**Floor track for an industrial robot, 12 m**

**Who and why**
- Machine shops and cell builders order it from our catalogue, so that one six-axis arm can serve a row of machines.
- 100 tracks a year. Works cost up to €22,000, without arm and control cabinet.

**Performance**
- 12 m bed, 11 m of travel between mechanical end stops, at least 9.5 m of it for normal work.
- 1 m/s with 950 kg aboard, arm included. One 3 kW motor, 380 V three-phase.
- Returns to a taught point within ±0.1 mm from the same side.
- 5,000 km before any running part is replaced; no greasing by hand.
- A fully loaded runaway at 1 m/s, motor still pushing, is caught at either end.

**Size and site**
- Width up to 1.3 m; arm's mounting face up to 500 mm above the floor.
- Fittings and cables may stand out 300 mm past each end of the bed.
- No single lift above 500 kg.
- Concrete floor, up to 6 mm high or low.
- Dry hall with chips and dust. People step on the track: a 1 kN foot must not push anything into the moving parts.
- Earthing to EN 60204-1.

**Must mate with**
- Arm's foot: 640 mm across; six M20 screws on a 580 mm circle; pin holes of 20 and 16 mm opposite each other on that circle, midway between screws, their spacing true to ±0.5 mm. Tipping moment up to 8 kN m, acceleration included.
- Arm's lines: two 17 mm power cables, a 12 mm feedback cable and a 10 mm air hose, changeable without dismantling the track.

**Our shop**
- Machine builder with sheet-metal, welding, turning, milling (gantry table 2,500 × 1,250 mm) and paint shops. Castings, forgings, extrusions, mouldings, gears and heat treatment come from regional suppliers.

# The design

**What has to move, and what pushes back**

The load is 950 kg. I allow about 360 kg for a carriage with its drive, and about 150 kg for the motor's rotor as felt at the track. That makes 1,460 kg to accelerate, and ½ × 1,460 × 1² = 730 J to stop at 1 m/s.

Four bearing points, 750 mm apart across the track and 650 mm along it, share 1,310 kg: 3.2 kN each. The arm's 8 kN m, in its worst direction, adds √(6.15² + 5.33²) = 8.1 kN to one of them. That is 11.3 kN in steady running. While the drive speeds the carriage up or brakes it, it adds about 1 kN down and 1 kN sideways, so I design the bed for 13 kN a point.

**Eleven metres of drive**

A ball screw is the obvious precise drive, but not at this length. A 40 mm screw with a 35 mm root, held at both ends over 11.5 m, whirls at about 21.9 × 35 × 10⁷ / 11,500² = 58 rpm. With a 40 mm lead that is 0.04 m/s. A toothed belt is cheap and fast, but 0.1% of stretch over 11 m is 11 mm, and the arm's reactions would work against that spring. A rack is equally stiff everywhere, so the motor rides on the carriage and a pinion runs along a fixed rack.

I take a bought helical rack, module 3, with a pitch of exactly 10 mm along the bar. A 30-tooth pinion then travels 300 mm a turn. Through a 10:1 planetary gearbox, 2,000 rpm gives 1 m/s. The 3 kW servo has 14.3 N m there: 14.3 × 10 × 0.95 / 0.04775 = 2,845 N, or 1.9 m/s². Its 43 N m peak gives 8.6 kN at the rack. It puts 430 N m through a gearbox rated 450.

The gearbox sits in a drive plate under the carriage. Four M12 screws clamp this plate from above, through slots, and a push screw sets 0.1 mm of backlash. Drawn back 20 mm, the pinion leaves the rack and the gearbox lifts out. At 110 N m the screws clamp about 59 kN each; with friction of 0.15 they hold 35 kN, against 11 kN at the pinion in a crash at peak torque, when the rotor adds its share.

**A straight bed from a short table**

A one-piece bed would be a lift of nearly two tonnes and needs a 12 m mill. Six sections of 2,000 mm weigh about 320 kg each and fit our gantry table whole. Each has two 200 × 120 × 8 tubes, cross members every 500 mm and welded flat bars as seats for rails and rack. After welding and stress relief, both seats and their ends are milled in one clamping. Cost decides this: only narrow strips need accuracy, so little else on the bed is machined, and the tubes stay as rolled. A 13 kN load midway between feet 500 mm apart bends a tube by 13,000 × 500³ / (48 × 210,000 × 2.4 × 10⁷) = 0.007 mm.

The sections butt on the seats' milled ends, and a shim picked to the gap packs the bolted flanges. Rail joints and rack joints all lie away from the bed joints; for the rack, a half-length bar at each end sees to that. Each of the 48 feet has an M20 levelling screw between two studs, which leave 8 mm either way.

Size 35 profile rails with long blocks are rated 60.2 kN: 50 km × (60.2 / 12)³ = 6,300 km. The 12 kN are a mean, for runs of 2.5 m and more, of 11.3 kN in steady running and a little over 13 kN, side load included, while speeding up and braking. The right rail is clamped to a shoulder as master. The left one has 0.5 mm of room, so that it can be set parallel. A 24 V pump greases the four blocks and a felt pinion that wipes the rack.

**Keeping chips out with no length to spare**

Bellows would seal best. But 12,000 − 11,000 − 900 mm of carriage leaves 100 mm, and bellows folded to a tenth of their length need about 1,100. So fixed covers of 3 mm sheet stand over the rails on posts, and the carriage reaches under them from inside. The saddle on each pair of blocks is stepped: a low part under the cover, a rib inside it that carries the 38 mm carriage plate. The saddle passes 8 mm below the cover's lip. I estimate that a 1 kN foot lowers the lip by 3.5 mm. A folded guard shields the rack from above.

**Catching a runaway**

The 100 mm that remain take a 40 mm polyurethane buffer and a 10 mm striker at each end. Two such buffers absorb perhaps 80 J, against 730. With the motor pushing at its peak over 50 mm it is 730 + 8,556 × 0.05 = 1,158 J. I add two hydraulic absorbers for each end, 620 J each. They meet 40 mm before the buffers. The front pair rides on the saddles and strikes the stop plates. At the rear the guide blocks leave no room for that, so the pair is screwed into the stop plates.

Each side then takes 579 J / (0.05 m × 0.85) = 13.6 kN, 104 mm above the stop plate's upper screw. With 3 kN from the buffer, a 15 mm plate would see 314 MPa at that screw, close to the 355 MPa at which S355 yields. These plates keep a runaway carriage on the track, so they are S355 and 20 mm thick: 314 × (15 / 20)² = 177 MPa, about half of what the steel bears before it yields.

Limit switches trip 115 mm before the buffers. At peak torque the carriage stops in 96 mm, which already uses 21 mm of the absorbers. The software limits lie 10 mm further in.

**Cables**

The chain's fixed end sits near mid-bed, so 81 links of 80 mm serve the whole stroke. Eight lines start at connectors on the right beam, pass under it with their plugs on and come up through a hatch in the deck. A line is changed with the decks in place. The upper run slides on the lower one, and beyond the fixed end on polyethylene bars.

**The arm's foot**

A 28 mm adapter carries the six M20 threads. One pin is round. The other has narrow lands and gives 0.6 mm either way along the line between the pins. The foot's ±0.5 mm and the pin holes' own ±0.1 mm use all of it, and a hole of exactly 16 mm leaves only 0.53 mm: the lands must be narrower.

**How the rest is made, and in what order**

At 100 a year nothing pays for tooling. Covers, walls, guards and brackets are laser-cut and folded; plates are profile-cut and drilled; the saddles are milled from bar. Rails, rack, pinion, gearbox, motor, chain, absorbers and switches are bought.

On site the sections are bolted, levelled and anchored. Decks and trough follow, then rails, racks, blocks and saddles, then end stops and covers. The carriage plate comes down with its gearbox already fitted. Plate and saddles are reamed together for their dowels, then the mesh is set. Motor, adapter, chain and arm come last. Access holes in the carriage plate let a guide block be changed with the arm in place, once the cover below and, at the front left, the grease pump are off. A pointer on the carriage and a scale on the left cover find zero again after a motor change.

**Check against the brief**

- Bed and travel: met, 12,000 mm and 11,000 mm; 10,750 mm for normal work.
- Speed, load and supply: met by calculation, 1 m/s with 950 kg from 3 kW at 380 V.
- Repeatability: to be tested. Reversing adds about 0.1 mm in the mesh and 0.07 mm in the gearbox.
- 5,000 km: missed on short runs, else to be tested. By calculation the guides last 6,300 km on runs of 2.5 m and more, but 50 × (60.2 / 13)³ = 4,965 km if always starting or braking; that calls for gentler acceleration or larger blocks. Pinion, rack, gearbox and chain must still be calculated; the pinion overhangs the gearbox's bearings.
- Greasing: met for guides and rack, by the pump; how long its 1.5 l last is to be worked out.
- Runaway: to be tested. The absorbers reach 93% of their rating, the stop plates about half of their yield strength, and the gearbox takes 11 kN × 0.0477 m = 525 N m, above its 450: its maker must allow that in an emergency, or a larger one is needed. Plates and gearbox need inspection after a full-power crash.
- Width and mounting height: met, 1,180 of 1,300 mm and 451 of 500 mm.
- Past the ends: met. The most is 255 of 300 mm, at the switch cable's plug.
- Lifts: met for the track, about 360 of 500 kg for the carriage; missed for the arm, 602 kg as drawn. The customer must be asked whether it comes apart.
- Floor: met, 8 mm either way for 6.
- Foot load: to be tested; 3.5 of 8 mm by estimate.
- Chips and dust: to be tested; the covers leave 7 mm of each rail bare, which may call for scrapers on the blocks.
- Earthing: bed and carriage each have a 16 mm² lead; resistance to be tested.
- Arm's foot and lines: M20 circle met, 580 mm; pins missed at worst, 0.53 of 0.6 mm, until the lands are narrower; plates not yet calculated for 8 kN m. Lines met, 17, 17, 12 and 10 mm.
- Cost: not costed; due before release, against €22,000. Milling little of the bed beyond its seats, folded sheet and catalogue drive parts serve it.

Some weak spots remain. The motor could run the track at 1.5 m/s, but that is 1,640 J against 1,240, so the speed is allowed only between two slow-down switches. Unless that limit is fail-safe, the drive must be held to 2,000 rpm. Plate, saddles and adapter are a matched set, so a spare is reamed in place. The free pin lets a refitted arm stand about 0.4 mm off at 1.8 m reach, so it is calibrated again. The glide bars' screws bear on plastic and may slacken; they need steel sleeves, not in the model yet. The absorber holders are located by their screws alone, which I have yet to check for 13.6 kN.

design.py (build123d, millimetres) builds the pieces and their assembly, and ends with product, the parts list, where each made piece names the folder of its shop programs. Its other words: bodies: what moves as one, the first standing still; joins: how the copies of a body hold; joints: a tree, each at 0 in the pose drawn; stops: copies that meet at the end of a range; loops: pins that close a linkage; couples: gears, screws, belts and cables; followers: pushed along until they touch; cables: drawn only; order: each copy with the way it comes from, and how far; show: about six seconds of the product at work; stands: false if it is held, hung or bolted down; mounted: what a wall, door or bench holds; limp: a chain's hinge; in_place: wound, tied or threaded where it sits; carries: the load of its use; yearly: how many are made in a year; spec: the ratings, loads, sizes and flows of such a product; drives: what moves each axis; tools: tool points with their payload; unit: two parts of one bought reducer or screw; tolerances: datums, sizes and fits that matter, by piece. Part 1 of 4:

FILE: design.py
"""Floor track (seventh axis) for a six-axis arm: 12 m bed, 11 m between the buffers, 3 kW servo, helical rack and pinion.
x runs across the bed and y along it, from the front end flanges."""
import math

from build123d import *


SIDES = (-1, 1)  # left, right
PITCH = {3: 0.5, 4: 0.7, 5: 0.8, 6: 1, 8: 1.25, 10: 1.5, 12: 1.75, 16: 2, 20: 2.5}  # ISO 261 coarse
TAP_DRILL = {size: round(size - pitch, 1) for size, pitch in PITCH.items()}
CLEAR = {3: 3.4, 4: 4.5, 5: 5.5, 6: 6.6, 8: 9, 10: 11, 12: 13.5, 16: 17.5, 20: 22}  # ISO 273 medium
SINK = {8: (14, 9), 10: (17, 11), 12: (20, 13), 16: (25, 17)}  # counterbores for ISO 4762 heads
FLATS = {3: 5.5, 8: 13, 10: 16, 12: 18, 16: 24, 20: 30}
KEYS = {3: 2.5, 4: 3, 5: 4, 6: 5, 8: 6, 10: 8, 12: 10, 16: 14}
THIN, SHEET, THICK, HEAVY = 2, 3, 4, 5  # the four sheets; each is bent to an inside radius of its thickness
DOWEL_PRESS = 0.02  # a hole that must keep its m6 dowel is reamed so much under size


def ring(diameter, count, start=0):
    """Points evenly spaced on a pitch circle."""
    angles = [math.radians(start + 360 * k / count) for k in range(count)]
    return [(diameter / 2 * math.cos(a), diameter / 2 * math.sin(a)) for a in angles]


def shifted(points, x, y):
    return [(a + x, b + y) for a, b in points]


def flared(path, out, angle):
    """A path is the middle line of a folded sheet. This one runs on from its last, upright leg at an angle, until it stands so far out."""
    (_, before), (x, z) = path[-2:]
    return [*path, (x + out, z + math.copysign(out / math.tan(math.radians(angle)), z - before))]


# ---- Welded bed
SECTION, SECTIONS = 2000, 6  # a welded section fits the gantry's 2500 x 1250 table, which cuts both its seats in one clamping
BED = SECTION * SECTIONS
BEAM_W, BEAM_H, BEAM_WALL = 120, 200, 8  # EN 10219 hollow section, width and wall
BEAM_IN, BEAM_Z = 310, 60
BEAM_TOP = BEAM_Z + BEAM_H
FLANGE_T = 20
BEAM_L = SECTION - 2 * FLANGE_T
STATION, FIRST_STATION = 500, 220  # a cross member and two feet at each station
STATIONS = list(range(FIRST_STATION, BED, STATION))
CROSS_W, CROSS_H, CROSS_WALL = 100, 80, 6
VENT_D = 8  # each tube is welded shut at both ends, and vents and drains through its underside

# Joint flanges and stop plates, from the beam's lower inner corner
PLATE_W, EAR_W, EAR_H = 140, 196, 136
EAR_HOLES = [(170, 30), (170, 110)]
JOINT_W, JOINT_ROW, FLANGE_DROP = 175, 150, 48  # the lip takes a bolt under the beam
JOINT_HOLES = [(JOINT_ROW, 30), (JOINT_ROW, 110), (30, -22)]
JOINT_DOWEL, JOINT_DOWEL_D = (JOINT_ROW, 70), 12
SHIM_T = THIN  # sections butt on their seats' milled ends; a shim, picked to the measured gap, packs the faced flanges
JOINT_T = FLANGE_T - SHIM_T / 2
STOP_T, STOP_IN, STOP_H, STOP_CHAMFER = 20, -25, 320, 4
STOP_SCREWS = [(75, 80), (75, 160)]
FLANGE_HEAD = [(BEAM_W + 10, EAR_H), (BEAM_W + 10, BEAM_H), (0, BEAM_H)]
FLANGE_OUTLINE = [(0, -FLANGE_DROP), (JOINT_W, -FLANGE_DROP), (JOINT_W, EAR_H), *FLANGE_HEAD]
END_FLANGE_OUTLINE = [(0, 0), (EAR_W, 0), (EAR_W, EAR_H), *FLANGE_HEAD]
STOP_OUTLINE = [(STOP_IN, 0), (EAR_W, 0), (EAR_W, EAR_H), (PLATE_W, EAR_H), (PLATE_W, STOP_H),
                (STOP_IN + STOP_CHAMFER, STOP_H), (STOP_IN, STOP_H - STOP_CHAMFER)]
BUFFER_AT, BUFFER_D, BUFFER_L, BUFFER_STUD = (10, 268), 40, 40, 33

# Feet, from the levelling screw
LEVEL_X = 465
LUG_IN, LUG_OUT, LUG_L, LUG_T = -145, 30, 150, 20
HOLD_DOWNS, STUD_END, STUD_L, STUD_THREAD = [(0, -50), (0, 50)], 16, 70, 38  # DIN 938 studs, which leave 8 either way for levelling
FLOOR_IN, FLOOR_OUT, FLOOR_L, FLOOR_T, FOOT_R = -35, 125, 280, 20, 8
ANCHORS, ANCHOR_HOLE = [(98, -110), (98, 110)], 20  # the slab is drilled 18 through the plate
LUG_HOLE, FOOT_NUT_D, FOOT_NUT_H, FOOT_NUT_EDGE = 22, 34.5, 16, 2.4  # under its flange nuts the bed shifts 3 either way into line

# ---- Guides: size 35 profile rails with long flanged blocks
RAIL_X, RAIL_Z, RAIL_L = 375, 285, 4560
SHORT_RAIL_L = BED - 2 * RAIL_L  # no rail joint lies on a joint of the bed or opposite another
RAILS = [(-1, 0), (-1, RAIL_L), (1, SHORT_RAIL_L), (1, SHORT_RAIL_L + RAIL_L)]  # side and front end
SHORT_RAILS = [(-1, 2 * RAIL_L), (1, 0)]
RAIL_W, RAIL_H, RAIL_WAIST, RAIL_PITCH, RAIL_FIRST, RAIL_SINK = 34, 29, 25, 80, 20, 12
PLUG_D, PLUG_H = 14, 3.3
BLOCK_H, BLOCK_GAP, BLOCK_W, BLOCK_BODY, BLOCK_FLANGE, BLOCK_L, BLOCK_STEEL = 48, 7.5, 100, 68, 18, 138.2, 105.8
BLOCK_HOLES = [(x, y) for x in (-41, 41) for y in (-31, 31)]
BLOCK_PORT = 37  # M6 grease port in each end cap

# Seats, from the rail's middle on top of the beam
SEAT_L, SEAT_T = SECTION, 30
SEAT_FOOT, SEAT_UNDERCUT = 10, 6  # below this height each end is sawn back at this angle, so that only milled faces butt
# The right rail is the master and lies on its shoulder; the left one has room to be set parallel to it by its eccentric screws
RAIL_SHOULDER = {1: RAIL_W / 2, -1: RAIL_W / 2 + 0.5}
SEAT_OUT, RAIL_SEAT_W, RACK_SEAT_W = 34, 70, 110
RAIL_LEDGE = RAIL_Z - BEAM_TOP
SEAT_RAIL_HOLES = [(0, y) for y in range(RAIL_FIRST, SEAT_L, RAIL_PITCH)]
CLAMP_HEAD = 11
SEAT_CLAMP_HOLES = [(-(RAIL_W + CLAMP_HEAD) / 2, y) for y in range(80, SEAT_L, 220)]
SEAT_THREAD = {8: 16, 6: 14, 4: 10}  # tapped depths

# ---- Rack and pinion: module 3, helix 19 deg 31' 42", so that the pitch along the rack is 10
MODULE, TOOTH_PITCH, PRESSURE_ANGLE, BACKLASH = 3, 10, 20, 0.1
HELIX = math.degrees(math.acos(math.pi * MODULE / TOOTH_PITCH))
RACK_L, RACK_W, RACK_BACK, RACK_Z, RACK_HOLE_X = 1000, 29, 317, 275, -9
RACK_LINE = RACK_BACK - RACK_W + MODULE
SHORT_RACK_L = RACK_L // 2  # one at each end, so that a whole bar bridges each joint of the bed
RACK_HOLES = [(RACK_HOLE_X, 62.5 + 125 * k) for k in range(8)]
RACK_PINS, RACK_PIN_D = [(RACK_HOLE_X, 250), (RACK_HOLE_X, 750)], 8
RACK_LEDGE, RACK_SHOULDER = RACK_Z - BEAM_TOP, RACK_BACK - RAIL_X
SEAT_RACK_HOLES = [(RACK_SHOULDER + x, start + y) for start in (0, RACK_L) for x, y in RACK_HOLES]
SEAT_RACK_PINS = [(RACK_SHOULDER + x, start + y) for start in (0, RACK_L) for x, y in RACK_PINS]
GUARD_X = 330  # the rack guard's row of screws
GUARD_PATH = [(7, 1), (-11, 1), (-11, 20.5), (-44, 20.5)]
GUARD_HOLES = [(0, y) for y in range(100, SEAT_L, 600)]
SEAT_GUARD_HOLES = [(GUARD_X - RAIL_X, y) for _, y in GUARD_HOLES]
SEAM = 1  # between sheets that lie end to end

# ---- Rail covers, from the middle between their screws
COVER_X, COVER_Z, COVER_L = 408, 378, 1500
END_COVER_L = COVER_L // 2
POSTS = list(range(END_COVER_L, BED, COVER_L))
# A foot of 1 kN between two posts lowers the lip by 3.5 at 125 MPa; the saddle passes 8 below it.
COVER_PATH = flared([(-41.5, -15), (-41.5, -1.5), (37.5, -1.5), (37.5, -72)], 28, 35)
SKIRT_X = COVER_PATH[2][0] + SHEET / 2
COVER_SCREW_X, COVER_SCREW_Y, COVER_HOLE = 12, 16, 6.5  # the holes are wide, for posts that stand on the raw beam
POST_FOOT_X, POST_CRANK, POST_W = BEAM_IN + BEAM_W + HEAVY / 2 - COVER_X, 7.5, 140  # cranked to stand 10.5 clear of the saddle
UNDER_COVER = -SHEET - HEAVY / 2
POST_PATH = [*flared([(POST_FOOT_X, -205), (POST_FOOT_X, -115)], POST_CRANK, 15), (POST_FOOT_X + POST_CRANK, UNDER_COVER), (-24, UNDER_COVER)]
POST_TOP_HOLES = [(a * COVER_SCREW_X, b * COVER_SCREW_Y) for a in SIDES for b in SIDES]
POST_HOLES = [(0, -146), (0, -190)]
BRACKET_PATH, BRACKET_W = [(2.5, -36), (2.5, UNDER_COVER), (28, UNDER_COVER)], 44
BRACKET_TOP_HOLES = [(COVER_SCREW_Y, s * COVER_SCREW_X) for s in SIDES]
BRACKET_HOLES = [(s * COVER_SCREW_X, -23) for s in SIDES]
STOP_BRACKET_HOLES = [(COVER_X - BEAM_IN + x, COVER_Z - BEAM_Z + z) for x, z in BRACKET_HOLES]

# ---- Deck and chain trough
DECK_Z, DECK_L, MIDDLE_DECK_L = 157, 2500, 1500
DECK_TOP = DECK_Z + SHEET
DECK_STARTS = [FIRST_STATION + y for y in (0, DECK_L, 2 * DECK_L + MIDDLE_DECK_L, 3 * DECK_L + MIDDLE_DECK_L)]
MIDDLE_DECK_Y = FIRST_STATION + 2 * DECK_L + MIDDLE_DECK_L // 2
DECK_PATH = [(-302.5, 16), (-302.5, 1.5), (302.5, 1.5), (302.5, 16)]
TREAD_L, TREAD_W, TREAD_H, TREAD_PITCH = 24, 3, 1, 40  # the tread is embossed, not rolled
TROUGH_X, TROUGH_SCREW_X, DECK_SCREW_END = 10, 115, 30
TROUGH_PATH = flared([(9, 1.5), (-16.5, 1.5), (-16.5, 68)], 8, 30)  # 194 inside, for a chain of 190
TREAD_COLUMNS = [k for k in range(-7, 7) if abs(k) != 3]  # none under the trough's feet
FEED_Y = STATIONS[12]  # the chain's fixed end stops here, and the glide bars begin
GLIDE_L, GLIDE_H, GLIDE_IN, GLIDE_OUT, GLIDE_SCREW_X = 2 * STATION, 50, -12, 18, 78  # the chain's upper run slides on these
GLIDE_GAP, GLIDE_RAMP_L, GLIDE_RAMP_H = 4, 20, 5  # room to grow with heat, and a ramp at each end
GLIDE_HOLE, GLIDE_SINK_D, GLIDE_FOOT = 7.5, 14, 10
GLIDE_YS = [FEED_Y + GLIDE_L * k + GLIDE_L // 2 for k in range(5)]  # to beyond the moving end at the rear buffers
GLIDE_HOLES = [(0, s * y) for s in SIDES for y in (DECK_SCREW_END, STATION - DECK_SCREW_END)]
CROSS_HOLES = [(TROUGH_X + s * x, k * DECK_SCREW_END) for s in SIDES for x, rows in ((GLIDE_SCREW_X, SIDES), (TROUGH_SCREW_X, (-1, 0, 1))) for k in rows]
FRONT_CROSS_HOLES = [(TROUGH_X + s * TROUGH_SCREW_X, DECK_SCREW_END) for s in SIDES]
RUNG_L, RUNG_W, RUNG_T, RUNG_TOP = 680, 30, 6, BEAM_Z - LUG_T  # the switches' leads lie on these
HATCH_W, HATCH_L, HATCH_Y = 140, 310, FEED_Y + 235 - MIDDLE_DECK_Y  # the cables come up here

# ---- Connector panel, from the right beam's outer face beside the hatch
# The chain's cables pass with their plugs under the beam and through the hatch, so they are changed with the decks in place.
SHELF_Y, SHELF_Z, SHELF_L = FEED_Y + STATION // 2, 160, 310
SHELF_PATH, SHELF_HOLES = [(2, 50), (2, -2), (108, -2)], [(y, 35) for y in (-130, 0, 130)]
SOCKETS, SOCKET_CUT = [(75, -76), (75, 76)], (36, 112)  # size 24 B bulkhead housings
GLAND_YS, GLAND_DEPTH, FEED_Z = (-39, -13, 13, 39), 65, 30  # each is closed below, with a gland for each cable
GLANDS = [(x, y + at) for x, y in SOCKETS for at in GLAND_YS]
SOCKET_HOLES = [(x, y) for x in (-16, 16) for y in (-65, 65)]
PANEL_SOCKET_HOLES = [(x + a, y + b) for x, y in SOCKETS for a, b in SOCKET_HOLES]
BED_EARTH_Z = -35

# ---- Bed ends, from the end of the bed
SILL_Z = 121
FRONT_SILL_L, REAR_SILL_L = STATIONS[0] - CROSS_W // 2, BED - STATIONS[-1] - CROSS_W // 2
SILL_DROP = 40
STITCH_GAP, STITCH_GAP_L, STITCH_GAP_XS = 6, 80, range(-210, 211, 140)  # open between the stitch welds to the cross member
TRAY_Y, TRAY_SCREW_X, TRAY_GAP = 46, 157, 6
PAD_W, PAD_L, PAD_T, PAD_Y = 140, 60, 8, 38
PAD_HOLES = [(x, 11) for x in (-48, 0, 48)]
NOTCH_W, NOTCH_Y = 160, 74
PANEL_W, PANEL_H, PANEL_Z = 560, 96, 63
PANEL_HOLES = [(x, 30) for x in (-255, -85, 85, 255)]
SILL_PANEL_HOLES = [(x, PANEL_Z + z - SILL_Z) for x, z in PANEL_HOLES]
CONDUIT_AT, CONDUIT_HOLE, CONDUIT_OUT, CONDUIT_UP, CONDUIT_TURN = (-262, 146), 16.5, 24, 60, -55
LEAD_AT, LEAD_HOLE = (-286, 100), 10  # the front limit switch's lead goes down here
SENSOR_PLUG_AT, SENSOR_PLUG_D = (-190, -190), 28  # the conduit's end, for the cabinet
FRONT_CABLE_HOLES = [(CONDUIT_AT, CONDUIT_HOLE), (LEAD_AT, LEAD_HOLE)]

# ---- Switches: M12 inductive; from the front: limit, slow-down, home, slow-down, limit
SENSOR_X, SENSOR_Z, SENSOR_UP, SENSOR_L = -287, 275, 20, 50
SENSOR_YS = [140, 2850, 5620, 8820, BED - 140]
SENSOR_PATH, SENSOR_BRACKET_W, SENSOR_HOLE = [(-21.5, -72), (-21.5, -1.5), (15, -1.5)], 34, 12.5
SENSOR_SCREWS = [(0, -62), (0, -42)]
SENSOR_PORTS = [(x, -15, -36) for x in (-24, -8, 8, 24, 40)]  # of the box under the front sill
# Every beam is tapped for every place in the bed, so that the sections are alike
BEAM_POST_HOLES = [(at + y - SECTION / 2, COVER_Z + z - BEAM_Z - BEAM_H / 2) for at in sorted({p % SECTION for p in POSTS}) for y, z in POST_HOLES]
BEAM_SHELF_HOLES = shifted([*SHELF_HOLES, (0, BED_EARTH_Z)], SHELF_Y % SECTION - SECTION / 2, SHELF_Z - BEAM_Z - BEAM_H / 2)
BEAM_OUTER_HOLES = {-1: BEAM_POST_HOLES, 1: BEAM_POST_HOLES + BEAM_SHELF_HOLES}
BEAM_SENSOR_HOLES = [(at % SECTION - SECTION / 2, SENSOR_Z + z - BEAM_Z - BEAM_H / 2) for at in SENSOR_YS for _, z in SENSOR_SCREWS]

# ---- Carriage, from its middle
CARRIAGE_Y, CARRIAGE_W, CARRIAGE_L, CARRIAGE_T, CARRIAGE_R = 11280, 900, 900, 38, 30
SADDLE_Z, SADDLE_H, SADDLE_LOW = RAIL_Z + BLOCK_H, 52, 22  # the low part reaches under the cover
SADDLE_IN, SADDLE_STEP, SADDLE_OUT = -58, -18, 52
SADDLE_RIB = (SADDLE_IN + SADDLE_STEP) / 2
CARRIAGE_Z = SADDLE_Z + SADDLE_H
CARRIAGE_TOP = CARRIAGE_Z + CARRIAGE_T
ARM_Y, BLOCK_SPAN = 50, 650  # the arm stands midway between the four blocks
BLOCK_YS = [ARM_Y + s * BLOCK_SPAN / 2 for s in SIDES]
SADDLE_BLOCK_HOLES = [(x, at + y) for at in BLOCK_YS for x, y in BLOCK_HOLES]
SADDLE_SCREWS = [(SADDLE_RIB, y) for y in range(-405, 376, 130)]
SADDLE_DOWELS, SADDLE_DOWEL_D = [(SADDLE_RIB, -80), (SADDLE_RIB, 180)], 10
SADDLE_THREAD = {12: 26, 8: 18, 6: 11}  # tapped depths
STRIKER_T, STRIKER_IN, STRIKER_OUT, STRIKER_LOW, STRIKER_HIGH = 10, -40, 18, -23, 50
STRIKER_HOLES = [(0, 20), (0, 38)]
TRAVEL_END = BUFFER_L + STRIKER_T + CARRIAGE_L / 2
CARRIAGE_SCREWS = [(s * (RAIL_X + x), y) for s in SIDES for x, y in SADDLE_SCREWS]
ACCESS_HOLES, ACCESS_D = [(s * RAIL_X + x, y) for s in SIDES for x, y in SADDLE_BLOCK_HOLES], 18  # a block is changed with the arm in place
CARRIAGE_DOWELS = [(s * (RAIL_X + x), y) for s in SIDES for x, y in SADDLE_DOWELS]
ADAPTER_D, ADAPTER_BORE, ADAPTER_T = 640, 340, 28
ARM_CIRCLE, ARM_PIN_ANGLE, ARM_WASHER_T = 580, 30, 3
ADAPTER_SCREWS, ARM_BOLTS, ARM_PINS = ring(440, 12, 15), ring(ARM_CIRCLE, 6), ring(ARM_CIRCLE, 2, ARM_PIN_ANGLE)
# The pins reach from the carriage plate through the adapter into the arm, and are unequal, so that each seats one way round only.
ARM_PIN_DS, ARM_PIN_L, ARM_PIN_SUNK = (20, 16), 70, 20  # round, flat-sided
ARM_PIN_POSITION = 0.1  # the zone in which the jig holds each pin's hole, for the arm's foot
FLAT_HEAD_D, FLAT_HEAD_L, FLAT_HEAD_W, FLAT_HEAD_LAND = 15.8, 24, 7, 2.5  # the head begins below the adapter's top
CARRIAGE_PINS, PIN_VENT_D = shifted(ARM_PINS, 0, ARM_Y), 5  # each pin stands at the bottom of its seat, which has a vent

# ---- Shock absorbers: two for each end, under the covers, all with their rods toward the front
# The front pair rides on the saddles and strikes the stop plates. The rear pair stands in the rear stop plates and is struck by an anvil on each saddle.
ABSORBER_X, ABSORBER_Z = 412, 324
ABSORBER_D, ABSORBER_PITCH, ABSORBER_L, ABSORBER_STROKE = 33, 1.5, 127, 50
ROD_D, BUTTON_D, BUTTON_L, PISTON_D, PISTON_L, ROD_GUIDE_L = 10, 25, 13, 20, 10, 25
LOCK_RING_D, LOCK_RING_T = 40, 6.5
BUFFER_SQUEEZE = 10  # the buffers share the last of the absorbers' stroke
ABSORBER_IN_PLATE = (ABSORBER_X - BEAM_IN, ABSORBER_Z - BEAM_Z)
# Holder and anvil, from the absorber's axis; both pass over the rail
HOLDER_T, HOLDER_IN, HOLDER_R, HOLDER_ROOT_R, OVER_RAIL, ANVIL_HALF = 20, -54, 20, 6, 3, 16
HOLDER_TOP, HOLDER_LOW = SADDLE_Z + SADDLE_LOW - ABSORBER_Z, RAIL_Z + RAIL_H + OVER_RAIL - ABSORBER_Z
HOLDER_HOLES, HOLDER_HOLE = [(x, HOLDER_TOP - SADDLE_LOW / 2) for x in (-43, -24)], 8.4  # ISO 273 fine
ANVIL_OUTLINE = [(HOLDER_IN, HOLDER_TOP), (ANVIL_HALF, HOLDER_TOP), (ANVIL_HALF, -ANVIL_HALF), (-ANVIL_HALF, -ANVIL_HALF),
                 (-ANVIL_HALF, HOLDER_LOW), (HOLDER_IN, HOLDER_LOW)]
SADDLE_END_HOLES = shifted(STRIKER_HOLES, SADDLE_RIB, 0) + shifted(HOLDER_HOLES, ABSORBER_X - RAIL_X, ABSORBER_Z - SADDLE_Z)
REBATE_IN, REBATE_L, REBATE_H, REBATE_R = 21, 110, 10, 8  # for the absorber's body, under the saddle's front end

# ---- Drive, from the pinion's axis
PINION_TEETH, PINION_W, PINION_L, PINION_HUB, PINION_Z = 30, 31, 83, 65, 272
PINION_R = PINION_TEETH * TOOTH_PITCH / (2 * math.pi)
DRIVE_X, DRIVE_Y = RACK_LINE - PINION_R, -330
SHAFT_D, SHAFT_L, KEY_W, KEY_H, KEY_L, KEY_SEAT, KEYWAY = 40, 82, 12, 8, 70, 15, 23.3  # DIN 6885 key
LEAD_IN, HUB_ROOT_R, KEYWAY_R = 1, 0.8, 0.5
END_WASHER_D, END_WASHER_T, LOCK_WASHER_T = 54, 16, 3.4
GEAR_RATIO, GEARBOX_W, GEARBOX_H, GEARBOX_FLANGE, SPIGOT_D, SPIGOT_L = 10, 142, 160, 12, 130, 30
GEARBOX_HOLES, COLLAR_PROUD = ring(165, 4, 45), 2  # frame 142; the pinion seats on the shaft's collar, clear of the housing
WINDOW_W, WINDOW_R = 150, 12
MOTOR_W, MOTOR_L, MOTOR_FLANGE, MOTOR_SPIGOT, MOTOR_SHAFT, MOTOR_SHAFT_L = 130, 205, 14, 110, 24, 55
BRAKE_L, ENCODER_L = 50, 40
HUB_SCREW, HUB_SCREW_SEAT = (19, GEARBOX_H - 22), 4  # draws the gearbox's slit hub shut on the motor's shaft
MOTOR_CIRCLE = 145
MOTOR_HOLES = ring(MOTOR_CIRCLE, 4, 45)  # 130 servo flange
MOTOR_TURN = -45  # so that a straight key passes the motor to the gearbox screws
MOTOR_SOCKETS, MOTOR_SOCKET_Z, MOTOR_PLUG_L = [(-20, -88), (20, -88)], 160, 52  # M23: power with brake, encoder
DRIVE_IN, DRIVE_OUT, DRIVE_L, DRIVE_T, DRIVE_R = -100, 70, 230, 20, 8
# The drive plate is clamped from above, through slots in the carriage plate. Drawn back, pinion and guard clear the rack and the gearbox lifts out.
DRIVE_SCREWS, MESH_IN, MESH_OUT = [(x, y) for x in (-25, 45) for y in (-97, 97)], 2, 20
SLOT_W, SLOT_TRAVEL, SLOT_X, SLOT_WASHER_T = 14, MESH_IN + MESH_OUT, DRIVE_X + (MESH_IN - MESH_OUT) / 2, 5
CARRIAGE_SLOTS = shifted(DRIVE_SCREWS, SLOT_X, DRIVE_Y)
ADJUSTER_X, ADJUSTER_W, ADJUSTER_L, ADJUSTER_H, PUSH_Z, PUSH_L = -132, 20, 60, 25, -13, 55
ADJUSTER_HOLES = [(0, -19), (0, 19)]
HOOD_IN, HOOD_OUT, HOOD_SIDE, HOOD_TOP, HOOD_LOW, HOOD_RELIEF = -70, 60, 80, -DRIVE_T - THIN / 2, -154, 4  # the pinion's guard
HOOD_PATH = [(DRIVE_IN + 2, HOOD_TOP), (HOOD_IN, HOOD_TOP), (HOOD_IN, HOOD_LOW), (HOOD_OUT, HOOD_LOW)]
HOOD_PLAN = [(HOOD_OUT, -HOOD_SIDE), (HOOD_IN, -HOOD_SIDE), (HOOD_IN, HOOD_SIDE), (HOOD_OUT, HOOD_SIDE)]
HOOD_NOTCH = [(HOOD_OUT, -74), (38, -74), (38, -114), (50, -114), (50, -129), (HOOD_OUT, -129)]  # it passes the rack and its seat closer than a finger
HOOD_HOLES = [(-88, -45), (-88, 45)]

# ---- Lubrication
FELT_TEETH, FELT_W, FELT_L, FELT_Y, FELT_Z = 18, 26, 35, -130, 276.5
FELT_R = FELT_TEETH * TOOTH_PITCH / (2 * math.pi)
FELT_X = RACK_LINE - FELT_R
OILER_Z, OILER_W = 312, 40  # the felt pinion's bracket, from the saddle's inner face
OILER_PATH, OILER_HOLES = [(-2, 45), (-2, 2), (-70, 2)], [(-12, 33), (12, 33)]
OILER_PIN_X = FELT_X - RAIL_X - SADDLE_IN
PIN_HEAD_D, PIN_HEAD_L, PIN_D, PIN_L, PIN_THREAD, PIN_THREAD_L = 19, 8, 13.9, 36, 10, 16  # feed pin
TOMMY_D, TOMMY_Z = 4, -PIN_L - PIN_HEAD_L / 2  # a bar through its head holds it while the nut is tightened
PIN_RELIEF_D, PIN_RELIEF_L, PIN_BORE_L, PIN_PORT_L, PIN_OUTLET_D, PIN_OUTLET_Z = 7.8, 3, 41, 7, 2.5, -21
PUMP_AT, PUMP_D, PUMP_AXIS, PUMP_L, RESERVOIR_L, PUMP_FOOT = (-335, -240), 130, 70, 100, 150, 8
PUMP_HOLES = [(x, y) for x in (-78, 78) for y in (-25, 25)]
PUMP_OUTLET, PUMP_SOCKET = (45, 62, 40), (80, 0, 100)
GREASE_HOLE, GREASE_HOLE_D = (-290, -140), 14
DISTRIBUTOR_Y, DISTRIBUTOR_H, DISTRIBUTOR_HOLES = -200, 25, [(0, -42), (0, 42)]
DISTRIBUTOR_OUTLETS = [(-27, -25), (-27, 25), (27, -25), (27, 25), (27, 0)]
ELBOW_OUT, ELBOW_UP = 17, 11

# ---- Trip flags and zero mark
# A limit switch trips 115 before the buffers. At peak torque the rated load (1460 kg with carriage and rotor) stops from 1 m/s in 96, with 10 ms of delay.
# The shock absorbers meet before the buffers, and stop a run that the switches or the brake do not.
# Beyond each slow-down switch the drive's speed limit input holds it to 1 m/s, whatever position it believes to have.
# The software limits lie 10 inside the limit switches, which leaves a working stroke of 10750; the zero mark lies 105 inside the rear one.
FLAG_YS, FLAG_L, FLAG_Z = (-380, 380), 140, SENSOR_Z + SENSOR_UP + 2
BLADE_L, BLADE_X = 190, 14  # the blade reaches on under the striker, and leaves the buffer 25 of stroke
FLAG_PATH, FLAG_HOLES = [(1.5, 60), (1.5, 1.5), (42, 1.5)], [(-12, 47), (12, 47)]
SADDLE_SIDE_HOLES = {-1: [(at + y, FLAG_Z + z - SADDLE_Z) for at in FLAG_YS for y, z in FLAG_HOLES],
                     1: [(FELT_Y + y, OILER_Z + z - SADDLE_Z) for y, z in OILER_HOLES]}
ZERO_Y = BED - END_COVER_L / 2
# The pointer's tip stays 3 above the covers, so that it passes them wherever they stand sideways.
POINTER_OUTLINE, POINTER_HOLES = [(-20, 10), (-20, -8), (-0.5, -23), (0.5, -23), (20, -8), (20, 10)], [(-10, 0), (10, 0)]
CARRIAGE_POINTER_HOLES = shifted(POINTER_HOLES, ZERO_Y - CARRIAGE_Y, CARRIAGE_T / 2)
SCALE_L, SCALE_H, SCALE_Z, SCALE_HOLES = 70, 36, -18, [(-28, 0), (28, 0)]
SCALE_TICKS, TICK_W, TICK_DEPTH = [(x, 6 if x % 10 else 10) for x in range(-20, 21, 2)], 0.2, 0.3

# ---- Cable chain: 38 x 170 inside, gliding
LINK_PITCH, LINK_H, LINK_W, LINK_INSIDE, LINK_BAR, LINK_LID, LINK_PIN, LINKS = 80, 50, 190, 170, 6, 72, 16, 81
CHEEK_T = (LINK_W - LINK_INSIDE) / 4
CHAIN_SAG, LINK_BEND, LINK_BACK_BEND = 1500, 38, 5
CHAIN_LOW = DECK_TOP + TREAD_H + LINK_H / 2
CHAIN_GLIDE = CHAIN_LOW + LINK_H + 2
CHAIN_END_L, CHAIN_END_SCREW, CHAIN_END_RAMP = 95, 66, 5
DIVIDER_XS = (-11, 48.5)  # between power and signal
CHAIN_END_HOLES = [(s * GLIDE_SCREW_X, CHAIN_END_SCREW) for s in SIDES]
CHAIN_FIXED_Y = FEED_Y - DECK_SCREW_END - CHAIN_END_SCREW
CHAIN_MOVING_Y, CHAIN_MOVING_Z = -480, CARRIAGE_TOP + THICK + LINK_H / 2
CHAIN_R = (CHAIN_MOVING_Z - CHAIN_LOW) / 2  # at the front buffers the loop overhangs the sill, between the stop plates
DRIVER_Y, DRIVER_L = -400, 100
DRIVER_PATH = [(-104, 40), (-104, 2), (104, 2), (104, 40)]
DRIVER_HOLES = [(s * GLIDE_SCREW_X, y) for y in (CHAIN_MOVING_Y + CHAIN_END_SCREW - DRIVER_Y, 35) for s in SIDES]
EARTH_AT, LUG_MOUTH = (-160, -320), (24, 0, 4.2)  # the paint is masked under both earth lugs
CARRIAGE_THREADS = {16: shifted(ADAPTER_SCREWS, 0, ARM_Y),
                    8: shifted(ADJUSTER_HOLES, DRIVE_X + ADJUSTER_X, DRIVE_Y) + shifted(PUMP_HOLES, *PUMP_AT),
                    6: shifted(DRIVER_HOLES, TROUGH_X, DRIVER_Y) + [EARTH_AT],
                    5: shifted(DISTRIBUTOR_HOLES, 0, DISTRIBUTOR_Y)}

# ---- The arm that the track carries: the user buys it whole, so only its outside is drawn
BASE_H, BASE_FLANGE, SHOULDER_X, SHOULDER_Z, UPPER_ARM = 480, 35, 260, 740, 510
FOREARM_UP, FOREARM, WRIST, HAND, TOOL_FLANGE, GRIPPER_L, CUP_L = 110, 680, 220, 130, 20, 340, 35
ARM_POSE = (70, 0, 30, 0, 60, 0)
FIRST_MOTOR = (-125, -30, 595)
ARM_SOCKETS, ARM_SOCKET_Y, ARM_SOCKET_Z = [(-78, 16), (-48, 28), (-6, 44), (46, 44)], -365, 130  # air, feedback, two for power: x and diameter

UP, DOWN = (Align.CENTER, Align.CENTER, Align.MIN), (Align.CENTER, Align.CENTER, Align.MAX)


# ---- Features that several pieces share

def on_top(z, points):
    """Places for holes that go down from the level z."""
    return Locations(*[(x, y, z) for x, y in points])


def on_side(x, points, out=1):
    """Places (y, z) for holes in a face that looks along x."""
    return Locations(*[Location((x, y, z), (0, 90 * out, 0)) for y, z in points])


def on_end(y, points, out=1):
    """Places (x, z) for holes in a face that looks along y."""
    return Locations(*[Location((x, y, z), (-90 * out, 0, 0)) for x, z in points])


def handed(side, points):
    return [(side * x, y) for x, y in points]


def outline(points):
    """A polygon that faces up, whichever way round its corners are listed."""
    area = sum(a[0] * b[1] - b[0] * a[1] for a, b in zip(points, [*points[1:], points[0]]))
    Polygon(*(points if area > 0 else points[::-1]), align=None)


def blind(diameter, depth):
    """A hole that ends in the drill's point."""
    Cylinder(diameter / 2, depth, align=DOWN, mode=Mode.SUBTRACT)
    with Locations((0, 0, -depth)):
        Cone(0, diameter / 2, 0.3 * diameter, align=DOWN, mode=Mode.SUBTRACT)


def tapped(size, depth):
    """A blind thread, drilled two pitches deeper."""
    Cylinder(size / 2, depth, align=DOWN, mode=Mode.SUBTRACT)
    blind(TAP_DRILL[size], depth + 2 * PITCH[size])


def counterbored(size):
    CounterBoreHole(CLEAR[size] / 2, SINK[size][0] / 2, SINK[size][1])


def folded(path, t, plane=Plane.XZ):
    """The section of a sheet that is folded along a path."""
    points = [Vector(p) for p in path]
    normals = [(b - a).normalized().rotate(Axis.Z, 90) * (t / 2) for a, b in zip(points, points[1:])]
    shifts = [normals[0], *((a + b) / (1 + a.dot(b) / a.dot(a)) for a, b in zip(normals, normals[1:])), normals[-1]]
    rim = [p + s for p, s in zip(points, shifts)] + [p - s for p, s in zip(points, shifts)][::-1]
    with BuildSketch(plane) as section:
        outline([(p.X, p.Y) for p in rim])
        for corner, a, b in zip(points[1:], normals, normals[1:]):
            inward = (a + b) * math.copysign(1, a.cross(b).Z)
            fillet(section.vertices().sort_by_distance(corner + inward)[0], t)
            fillet(section.vertices().sort_by_distance(corner - inward)[0], 2 * t)
    return section.sketch


def embossed(sheet, treads):
    """The sheet with treads (x, y, angle) raised in both its flat faces, three rows at a time."""
    with BuildPart() as tread:
        with BuildSketch():
            Rectangle(TREAD_L + 2 * TREAD_H, TREAD_W + 2 * TREAD_H)
        extrude(amount=TREAD_H, taper=45)
    root, *crown = tread.faces().sort_by(Axis.Z)
    *faces, lower, upper = sheet.faces().sort_by(SortBy.AREA)
    rows, step = sorted({y for _, y, _ in treads}), 3 * TREAD_PITCH
    edges = [-DECK_L, *(y - TREAD_PITCH / 2 for y in range(rows[0] + step, rows[-1], step)), DECK_L]
    for flat in (lower, upper):
        z = flat.center().Z
        for start, end in zip(edges, edges[1:]):
            places = [Location((x, y, z), angle) for x, y, angle in treads if start < y < end]
            band = flat & Solid.make_box(2 * BEAM_IN, end - start, 2, Plane((-BEAM_IN, start, z - 1)))
            for field in band.faces():  # the hatch parts a band in two
                faces.append(field.make_holes([root.outer_wire().moved(place) for place in places if field.is_inside(place.position)]))
            faces += [face.moved(place) for place in places for face in crown]
    return Part([Solid(Shell(faces))])


def twist(teeth, height):
    """How far a left-hand pinion's teeth turn over a height."""
    return -360 * height * math.tan(math.radians(HELIX)) / (teeth * TOOTH_PITCH)


def helical_teeth(teeth, width):
    """A left-hand involute pinion for the rack, with a tooth on +x at z = 0."""
    r = teeth * TOOTH_PITCH / (2 * math.pi)
    base = r * math.cos(math.atan(math.tan(math.radians(PRESSURE_ANGLE)) / math.cos(math.radians(HELIX))))
    root, tip = r - 1.25 * MODULE, r + MODULE

    def involute(radius):
        return math.tan(math.acos(base / radius)) - math.acos(base / radius)

    def flank(radius, tooth, side):
        half = (TOOTH_PITCH / 2 - BACKLASH) / (2 * r) + involute(r) - involute(max(radius, base))
        return Vector(radius, 0).rotate(Axis.Z, 360 * tooth / teeth + side * math.degrees(half))

    radii = [base + (tip - base) * f for f in (0, 0.1, 0.3, 0.6, 1)]
    with BuildSketch() as section:
        with BuildLine():
            for k in range(teeth):
                for side in SIDES:
                    Line(flank(root, k, side), flank(base, k, side))
                    Spline(*[flank(radius, k, side) for radius in radii])
                RadiusArc(flank(tip, k, 1), flank(tip, k, -1), tip)
                RadiusArc(flank(root, k + 1, -1), flank(root, k, 1), root)
        make_face()
    return Solid.extrude_linear_with_rotation(section.face(), (0, 0, 0), (0, 0, width), twist(teeth, width))


def hexagon(flats, z=0):
    with BuildSketch(Plane.XY.offset(z)) as section:
        RegularPolygon(flats / 2, 6, major_radius=False)
    return section.sketch


def octagon(width, corner, z=0):
    with BuildSketch(Plane.XY.offset(z)) as section:
        Rectangle(width, width)
        chamfer(section.vertices(), corner)
    return section.sketch


def barrel(diameter, start, end, axis="z", at=(0, 0), mode=Mode.ADD):
    """A cylinder along an axis; "at" gives the two other coordinates in their order."""
    middle = (start + end) / 2
    place = {"x": Location((middle, *at), (0, 90, 0)), "y": Location((at[0], middle, at[1]), (90, 0, 0)), "z": Location((*at, middle))}[axis]
    with Locations(place):
        Cylinder(diameter / 2, abs(end - start), mode=mode)


def sections(plane, rows):
    """Rounded sections for a loft: offset, middle, size and corner radius."""
    faces = []
    for at, middle, size, radius in rows:
        with BuildSketch(plane.offset(at)) as section, Locations(middle):
            RectangleRounded(*size, radius)
        faces.append(section.sketch.face())
    return faces


# ---- Bed

def beam(side):
    with BuildPart() as part:
        with BuildSketch(Plane.XZ):
            RectangleRounded(BEAM_W, BEAM_H, 2 * BEAM_WALL)
            RectangleRounded(BEAM_W - 2 * BEAM_WALL, BEAM_H - 2 * BEAM_WALL, BEAM_WALL, mode=Mode.SUBTRACT)
        extrude(amount=BEAM_L / 2, both=True)
        with Locations((0, 0, -BEAM_H / 2)):
            Hole(VENT_D / 2, 2 * BEAM_WALL)
        with on_side(side * BEAM_W / 2, BEAM_OUTER_HOLES[side], side):
            Hole(6 / 2, 2 * BEAM_WALL)
        if side < 0:
            with on_side(BEAM_W / 2, BEAM_SENSOR_HOLES):
                Hole(5 / 2, 2 * BEAM_WALL)
    return part.part


def make_left_beam():
    return beam(-1)


def make_right_beam():
    return beam(1)


def cross_member(holes):
    with BuildPart() as part:
        with BuildSketch(Plane.YZ):
            RectangleRounded(CROSS_W, CROSS_H, 2 * CROSS_WALL)
            RectangleRounded(CROSS_W - 2 * CROSS_WALL, CROSS_H - 2 * CROSS_WALL, CROSS_WALL, mode=Mode.SUBTRACT)
        extrude(amount=BEAM_IN, both=True)
        with Locations((0, 0, -CROSS_H / 2)):
            Hole(VENT_D / 2, 2 * CROSS_WALL)
        with on_top(CROSS_H / 2, holes):
            Hole(6 / 2, 2 * CROSS_WALL)
    return part.part


def make_cross_member():
    return cross_member(CROSS_HOLES)


def make_front_cross_member():
    return cross_member(FRONT_CROSS_HOLES)


def make_cable_rung():
    with BuildPart() as part:
        Box(RUNG_L, RUNG_W, RUNG_T, align=DOWN)
    return part.part


def joint_plate(thickness, dowel_hole):
    with BuildPart() as part:
        with BuildSketch(Plane.XZ):
            outline(FLANGE_OUTLINE)
        extrude(amount=thickness / 2, both=True)
        for points, d in ((JOINT_HOLES, CLEAR[16]), ([JOINT_DOWEL], dowel_hole)):
            with on_end(thickness / 2, points):
                Hole(d / 2)
    return part.part


def make_joint_flange():
    return joint_plate(JOINT_T, JOINT_DOWEL_D)


def make_joint_shim():
    return joint_plate(SHIM_T, CLEAR[16])


def make_end_flange():
    with BuildPart() as part:
        with BuildSketch(Plane.XZ):
            outline(END_FLANGE_OUTLINE)
        extrude(amount=FLANGE_T / 2, both=True)
        with on_end(FLANGE_T / 2, STOP_SCREWS):
            Hole(16 / 2)
        with on_end(FLANGE_T / 2, EAR_HOLES):
            Hole(CLEAR[16] / 2)
    return part.part


def make_stop_plate():
    with BuildPart() as part:
        with BuildSketch(Plane.XZ):
            outline(STOP_OUTLINE)
        extrude(amount=STOP_T / 2, both=True)
        for points, d in ((EAR_HOLES + STOP_SCREWS, CLEAR[16]), ([BUFFER_AT], CLEAR[10]), (STOP_BRACKET_HOLES, 5)):
            with on_end(STOP_T / 2, points):
                Hole(d / 2)
    return part.part


def make_rear_stop_plate():
    with BuildPart() as part:
        add(make_stop_plate())
        with on_end(STOP_T / 2, [ABSORBER_IN_PLATE]):
            Hole(ABSORBER_D / 2)
    return part.part


def make_foot_lug():
    with BuildPart() as part:
        with BuildSketch(), Locations(((LUG_IN + LUG_OUT) / 2, 0)):
            RectangleRounded(LUG_OUT - LUG_IN, LUG_L, FOOT_R)
        extrude(amount=LUG_T)
        Hole(20 / 2)
        with on_top(LUG_T, HOLD_DOWNS):
            Hole(LUG_HOLE / 2)
    return part.part


def make_floor_plate():
    with BuildPart() as part:
        with BuildSketch(), Locations(((FLOOR_IN + FLOOR_OUT) / 2, 0)):
            RectangleRounded(FLOOR_OUT - FLOOR_IN, FLOOR_L, FOOT_R)
        extrude(amount=FLOOR_T)
        with on_top(FLOOR_T, HOLD_DOWNS):
            Hole(16 / 2)
        with on_top(FLOOR_T, ANCHORS):
            Hole(ANCHOR_HOLE / 2)
    return part.part


def seat(side, width):
    """The bar under a rail; the clamp screws push the rail toward its shoulder. The right one has a ledge for the rack."""
    inner, shoulder = SEAT_OUT - width, RAIL_SHOULDER[side]
    ledge = [(RACK_SHOULDER, RAIL_LEDGE), (RACK_SHOULDER, RACK_LEDGE), (inner, RACK_LEDGE)] if side > 0 else [(inner, RAIL_LEDGE)]
    with BuildPart() as part:
        with BuildSketch(Plane.XZ):
            outline(handed(side, [(inner, 0), (SEAT_OUT, 0), (SEAT_OUT, SEAT_T), (shoulder, SEAT_T), (shoulder, RAIL_LEDGE), *ledge]))
        extrude(amount=-SEAT_L)
        with BuildSketch(Plane.YZ):
            for end, way in ((0, 1), (SEAT_L, -1)):
                outline([(end, 0), (end, SEAT_FOOT), (end + way * SEAT_FOOT * math.tan(math.radians(SEAT_UNDERCUT)), 0)])
        extrude(amount=width, both=True, mode=Mode.SUBTRACT)
        with on_top(RAIL_LEDGE, SEAT_RAIL_HOLES):
            tapped(8, SEAT_THREAD[8])
        with on_top(RAIL_LEDGE, handed(side, SEAT_CLAMP_HOLES)):
            tapped(6, SEAT_THREAD[6])
        if side > 0:
            with on_top(RAIL_LEDGE, SEAT_GUARD_HOLES):
                tapped(4, SEAT_THREAD[4])
            with on_top(RACK_LEDGE, SEAT_RACK_HOLES):
                Hole(8 / 2)
            with on_top(RACK_LEDGE, SEAT_RACK_PINS):
                Hole((RACK_PIN_D - DOWEL_PRESS) / 2)
    return part.part


def make_rail_seat():
    return seat(-1, RAIL_SEAT_W)


def make_rack_seat():
    return seat(1, RACK_SEAT_W)


def sill_path(length):
    return [(HEAVY / 2, -SILL_DROP), (HEAVY / 2, -HEAVY / 2), (length, -HEAVY / 2)]


def tray_screws(length):
    return [(s * TRAY_SCREW_X, y) for s in SIDES for y in (TRAY_Y + 10, length - 17)]


def sill(length, cable_holes=()):
    with BuildPart() as part:
        extrude(folded(sill_path(length), HEAVY, Plane.YZ), BEAM_IN, both=True)
        with Locations(*[(x, length) for x in STITCH_GAP_XS]):
            Box(STITCH_GAP_L, 2 * STITCH_GAP, HEAVY, align=DOWN, mode=Mode.SUBTRACT)
        with on_top(0, tray_screws(length)):
            Hole(5 / 2)
        with on_end(0, SILL_PANEL_HOLES, -1):
            Hole(5 / 2, 2 * HEAVY)
        for at, d in cable_holes:
            with Locations(at):
                Hole(d / 2)
    return part.part


def make_front_sill():
    return sill(FRONT_SILL_L, FRONT_CABLE_HOLES)


def make_rear_sill():
    return sill(REAR_SILL_L)


def make_splice_pad():
    with BuildPart() as part:
        Box(PAD_W, PAD_L, PAD_T, align=UP)
        with on_top(PAD_T, PAD_HOLES):
            Hole(10 / 2)
    return part.part

def tray_treads(length):
    rows = range(NOTCH_Y + 18, length - 35, TREAD_PITCH)
    return [(k * TREAD_PITCH, y, 45 if (j + k) % 2 else -45) for j, y in enumerate(rows) for k in range(-5, 7)]


def tray(length, cable_holes=()):
    with BuildPart() as part:
        extrude(folded(DECK_PATH, SHEET, Plane.XZ.offset(-TRAY_Y)), TRAY_Y + TRAY_GAP - length)
        Box(NOTCH_W, 2 * NOTCH_Y, SHEET, align=UP, mode=Mode.SUBTRACT)
        with on_top(SHEET, tray_screws(length)):
            Hole(CLEAR[5] / 2)
        for at, d in cable_holes:
            with Locations(at):
                Hole(d / 2)
    return embossed(part.part, tray_treads(length))


def make_front_tray():
    return tray(FRONT_SILL_L, FRONT_CABLE_HOLES)


def make_rear_tray():
    return tray(REAR_SILL_L)


def make_end_panel():
    with BuildPart() as part:
        with BuildSketch():
            RectangleRounded(PANEL_W, PANEL_H, SHEET)
        extrude(amount=THICK)
        with on_top(THICK, PANEL_HOLES):
            Hole(CLEAR[5] / 2)
    return part.part


def make_connector_panel():
    with BuildPart() as part:
        add(angle_bracket(SHELF_PATH, THICK, SHELF_L, SHELF_PATH[1][0], SHELF_HOLES, CLEAR[6], PANEL_SOCKET_HOLES, 4))
        with BuildSketch(), Locations(*SOCKETS):
            RectangleRounded(*SOCKET_CUT, SHEET)
        extrude(amount=-THICK, mode=Mode.SUBTRACT)
    return part.part


# ---- Deck, trough and covers

def trough_screws(length):
    """One screw at each cross member, through the trough's foot and the deck."""
    end = length // 2
    return [(0, y) for y in (DECK_SCREW_END - end, *range(STATION - end, end, STATION), end - DECK_SCREW_END)]


def deck_holes(length, glide_ys=()):
    return [(TROUGH_X + s * x, y) for s in SIDES for x, y in shifted(trough_screws(length), TROUGH_SCREW_X, 0) + [(GLIDE_SCREW_X, y) for y in glide_ys]]


def deck_treads(length, plain_from):
    """The trough's floor is left plain under the chain's fixed end and the glide bars."""
    rows = (length // 2 - TREAD_PITCH // 2) // TREAD_PITCH
    return [(TROUGH_X + k * TREAD_PITCH, j * TREAD_PITCH, 45 if (j + k) % 2 else -45) for j in range(-rows, rows + 1) for k in TREAD_COLUMNS
            if abs(k) > 3 or j * TREAD_PITCH < plain_from]


def glide_screws(length, start=0):
    """Two rows in each bay between cross members, from a distance along the deck."""
    return [bay + y - length // 2 for bay in range(start, length, STATION) for y in (DECK_SCREW_END, STATION - DECK_SCREW_END)]


MIDDLE_DECK_SCREWS = [CHAIN_FIXED_Y + CHAIN_END_SCREW - MIDDLE_DECK_Y, *glide_screws(MIDDLE_DECK_L, MIDDLE_DECK_L - STATION)]


def deck(length, plain_from, glide_ys=(), hatch=False):
    with BuildPart() as part:
        extrude(folded(DECK_PATH, SHEET), (length - SEAM) / 2, both=True)
        with on_top(SHEET, deck_holes(length, glide_ys)):
            Hole(CLEAR[6] / 2)
        if hatch:
            with Locations((TROUGH_X, HATCH_Y)):
                Box(HATCH_W, HATCH_L, SHEET, align=UP, mode=Mode.SUBTRACT)
    return embossed(part.part, deck_treads(length, plain_from))


def make_front_deck():
    return deck(DECK_L, DECK_L)


def make_middle_deck():
    return deck(MIDDLE_DECK_L, CHAIN_FIXED_Y - MIDDLE_DECK_Y, MIDDLE_DECK_SCREWS, hatch=True)


def make_rear_deck():
    return deck(DECK_L, -DECK_L, glide_screws(DECK_L))


def strip(path, length, holes, diameter, t=THIN):
    """A long fold of sheet with a row of screw holes."""
    with BuildPart() as part:
        extrude(folded(path, t), (length - SEAM) / 2, both=True)
        with on_top(0, holes):
            Hole(diameter / 2, 2 * t)
    return part.part


def make_trough_wall():
    return strip(TROUGH_PATH, DECK_L, trough_screws(DECK_L), CLEAR[6], SHEET)


def make_middle_trough_wall():
    return strip(TROUGH_PATH, MIDDLE_DECK_L, trough_screws(MIDDLE_DECK_L), CLEAR[6], SHEET)


def make_glide_bar():
    end = (GLIDE_L - GLIDE_GAP) / 2
    half = [(end, 0), (end, GLIDE_H - GLIDE_RAMP_H), (end - GLIDE_RAMP_L, GLIDE_H)]
    with BuildPart() as part:
        with BuildSketch(Plane.YZ.offset(GLIDE_IN)):
            outline(half + handed(-1, half[::-1]))
        extrude(amount=GLIDE_OUT - GLIDE_IN)
        with on_top(GLIDE_H, GLIDE_HOLES):
            CounterBoreHole(GLIDE_HOLE / 2, GLIDE_SINK_D / 2, GLIDE_H - GLIDE_FOOT)
    return part.part


def make_rack_guard():
    return strip(GUARD_PATH, SEAT_L, shifted(GUARD_HOLES, 0, -SEAT_L / 2), CLEAR[4])


def cover_holes(length):
    return [(a * COVER_SCREW_X, b * (length / 2 - COVER_SCREW_Y)) for a in SIDES for b in SIDES]


def make_cover():
    return strip(COVER_PATH, COVER_L, cover_holes(COVER_L), COVER_HOLE, SHEET)


def make_end_cover():
    return strip(COVER_PATH, END_COVER_L, cover_holes(END_COVER_L), COVER_HOLE, SHEET)


def make_zero_cover():
    with BuildPart() as part:
        add(make_end_cover())
        with on_side(SKIRT_X, shifted(SCALE_HOLES, 0, SCALE_Z)):
            Hole(CLEAR[3] / 2, 2 * THIN)
    return part.part


def angle_bracket(path, t, width, leg_x, leg_holes, leg_d, arm_holes=(), arm_d=0):
    with BuildPart() as part:
        extrude(folded(path, t), width / 2, both=True)
        with on_side(leg_x, leg_holes):
            Hole(leg_d / 2, t)
        if arm_holes:
            with on_top(0, arm_holes):
                Hole(arm_d / 2, 2 * t)
    return part.part


def make_cover_post():
    return angle_bracket(POST_PATH, HEAVY, POST_W, POST_FOOT_X, POST_HOLES, CLEAR[6], POST_TOP_HOLES, 5)


def make_cover_bracket():
    return angle_bracket(BRACKET_PATH, HEAVY, BRACKET_W, BRACKET_PATH[1][0], BRACKET_HOLES, CLEAR[5], BRACKET_TOP_HOLES, 5)


def make_sensor_bracket():
    return angle_bracket(SENSOR_PATH, SHEET, SENSOR_BRACKET_W, SENSOR_PATH[1][0], SENSOR_SCREWS, CLEAR[5], [(0, 0)], SENSOR_HOLE)


# ---- Carriage

def saddle(side):
    with BuildPart() as part:
        with BuildSketch(Plane.XZ):
            outline(handed(side, [(SADDLE_IN, 0), (SADDLE_OUT, 0), (SADDLE_OUT, SADDLE_LOW), (SADDLE_STEP, SADDLE_LOW),
                                  (SADDLE_STEP, SADDLE_H), (SADDLE_IN, SADDLE_H)]))
        extrude(amount=CARRIAGE_L / 2, both=True)
        with BuildSketch(), Locations((side * SADDLE_OUT, -CARRIAGE_L / 2)):
            RectangleRounded(2 * (SADDLE_OUT - REBATE_IN), 2 * REBATE_L, REBATE_R)
        extrude(amount=REBATE_H, mode=Mode.SUBTRACT)
        with on_top(SADDLE_LOW, SADDLE_BLOCK_HOLES):
            counterbored(10)
        with on_top(SADDLE_H, handed(side, SADDLE_SCREWS)):
            tapped(12, SADDLE_THREAD[12])
        with on_top(SADDLE_H, handed(side, SADDLE_DOWELS)):
            Hole((SADDLE_DOWEL_D - DOWEL_PRESS) / 2)
        for end in SIDES:
            with on_end(end * CARRIAGE_L / 2, handed(side, SADDLE_END_HOLES), end):
                tapped(8, SADDLE_THREAD[8])
        with on_side(side * SADDLE_IN, SADDLE_SIDE_HOLES[side], -side):
            tapped(6, SADDLE_THREAD[6])
    return part.part


def make_left_saddle():
    return saddle(-1)


def make_right_saddle():
    return saddle(1)


def make_carriage_plate():
    with BuildPart() as part:
        with BuildSketch():
            RectangleRounded(CARRIAGE_W, CARRIAGE_L, CARRIAGE_R)
            with Locations((0, ARM_Y)):
                Circle(ADAPTER_BORE / 2, mode=Mode.SUBTRACT)
            with Locations((SLOT_X, DRIVE_Y)):
                RectangleRounded(WINDOW_W + SLOT_TRAVEL, WINDOW_W, WINDOW_R, mode=Mode.SUBTRACT)
            with Locations(*CARRIAGE_SLOTS):
                SlotCenterToCenter(SLOT_TRAVEL, SLOT_W, mode=Mode.SUBTRACT)
        extrude(amount=CARRIAGE_T)
        with on_top(CARRIAGE_T, CARRIAGE_SCREWS):
            counterbored(12)
        for d, points in [*CARRIAGE_THREADS.items(), (SADDLE_DOWEL_D, CARRIAGE_DOWELS), (GREASE_HOLE_D, [GREASE_HOLE]), (ACCESS_D, ACCESS_HOLES)]:
            with on_top(CARRIAGE_T, points):
                Hole(d / 2)
        for at, d in zip(CARRIAGE_PINS, ARM_PIN_DS):
            with on_top(CARRIAGE_T, [at]):
                blind(d, ARM_PIN_SUNK)
                Hole(PIN_VENT_D / 2)
        with on_side(-CARRIAGE_W / 2, CARRIAGE_POINTER_HOLES, -1):
            tapped(4, SEAT_THREAD[4])
    return part.part


def make_arm_adapter():
    with BuildPart() as part:
        Cylinder(ADAPTER_D / 2, ADAPTER_T, align=UP)
        Hole(ADAPTER_BORE / 2)
        with on_top(ADAPTER_T, ADAPTER_SCREWS):
            counterbored(16)
        with on_top(ADAPTER_T, ARM_BOLTS):
            Hole(20 / 2)
        for at, d in zip(ARM_PINS, ARM_PIN_DS):
            with on_top(ADAPTER_T, [at]):
                Hole((d - DOWEL_PRESS) / 2)
    return part.part


def make_striker():
    with BuildPart() as part:
        with BuildSketch(Plane.XZ), Locations(((STRIKER_IN + STRIKER_OUT) / 2, (STRIKER_LOW + STRIKER_HIGH) / 2)):
            RectangleRounded(STRIKER_OUT - STRIKER_IN, STRIKER_HIGH - STRIKER_LOW, SHEET)
        extrude(amount=STRIKER_T / 2, both=True)
        with on_end(STRIKER_T / 2, STRIKER_HOLES):
            Hole(CLEAR[8] / 2)
    return part.part


def make_absorber_holder():
    with BuildPart() as part:
        with BuildSketch(Plane.XZ) as profile:
            Circle(HOLDER_R)
            outline([(HOLDER_IN, HOLDER_TOP), (HOLDER_R, HOLDER_TOP), (HOLDER_R, 0), (0, HOLDER_LOW), (HOLDER_IN, HOLDER_LOW)])
            fillet(profile.vertices().sort_by_distance((-HOLDER_R, HOLDER_LOW))[0], HOLDER_ROOT_R)
        extrude(amount=HOLDER_T / 2, both=True)
        for points, d in ((HOLDER_HOLES, HOLDER_HOLE), ([(0, 0)], ABSORBER_D)):
            with on_end(HOLDER_T / 2, points):
                Hole(d / 2)
    return part.part


def make_absorber_anvil():
    with BuildPart() as part:
        with BuildSketch(Plane.XZ):
            outline(ANVIL_OUTLINE)
        extrude(amount=HOLDER_T / 2, both=True)
        with on_end(HOLDER_T / 2, HOLDER_HOLES):
            Hole(HOLDER_HOLE / 2)
    return part.part


def make_drive_plate():
    with BuildPart() as part:
        with BuildSketch(), Locations(((DRIVE_IN + DRIVE_OUT) / 2, 0)):
            RectangleRounded(DRIVE_OUT - DRIVE_IN, DRIVE_L, DRIVE_R)
        extrude(amount=-DRIVE_T)
        CounterSinkHole(SPIGOT_D / 2, SPIGOT_D / 2 + LEAD_IN, counter_sink_angle=90)  # H7, for the gearbox's spigot
        for points, d in ((DRIVE_SCREWS, 12), (GEARBOX_HOLES, 10), (HOOD_HOLES, 6)):
            with on_top(0, points):
                Hole(d / 2)
    return part.part


def make_adjuster_block():
    with BuildPart() as part:
        Box(ADJUSTER_W, ADJUSTER_L, ADJUSTER_H, align=DOWN)
        with on_top(0, ADJUSTER_HOLES):
            Hole(CLEAR[8] / 2)
        with on_side(0, [(0, PUSH_Z)]):
            Hole(8 / 2)
    return part.part


def make_pinion_guard():
    with BuildPart() as part:
        extrude(folded(HOOD_PATH, THIN), HOOD_SIDE - HOOD_RELIEF, both=True)
        extrude(folded(HOOD_PLAN, THIN, Plane.XY.offset(HOOD_LOW + HOOD_RELIEF)), HOOD_TOP - HOOD_LOW - 2 * HOOD_RELIEF)
        with BuildSketch(Plane.XZ):
            outline(HOOD_NOTCH)
        extrude(amount=HOOD_SIDE + THIN, both=True, mode=Mode.SUBTRACT)
        with on_top(HOOD_TOP, HOOD_HOLES):
            Hole(CLEAR[6] / 2)
    return part.part


def make_end_washer():
    with BuildPart() as part:
        Cylinder(END_WASHER_D / 2, END_WASHER_T, align=DOWN)
        chamfer(part.edges().sort_by(Axis.Z)[-1], LEAD_IN / 2)
        Hole(CLEAR[16] / 2)
    return part.part
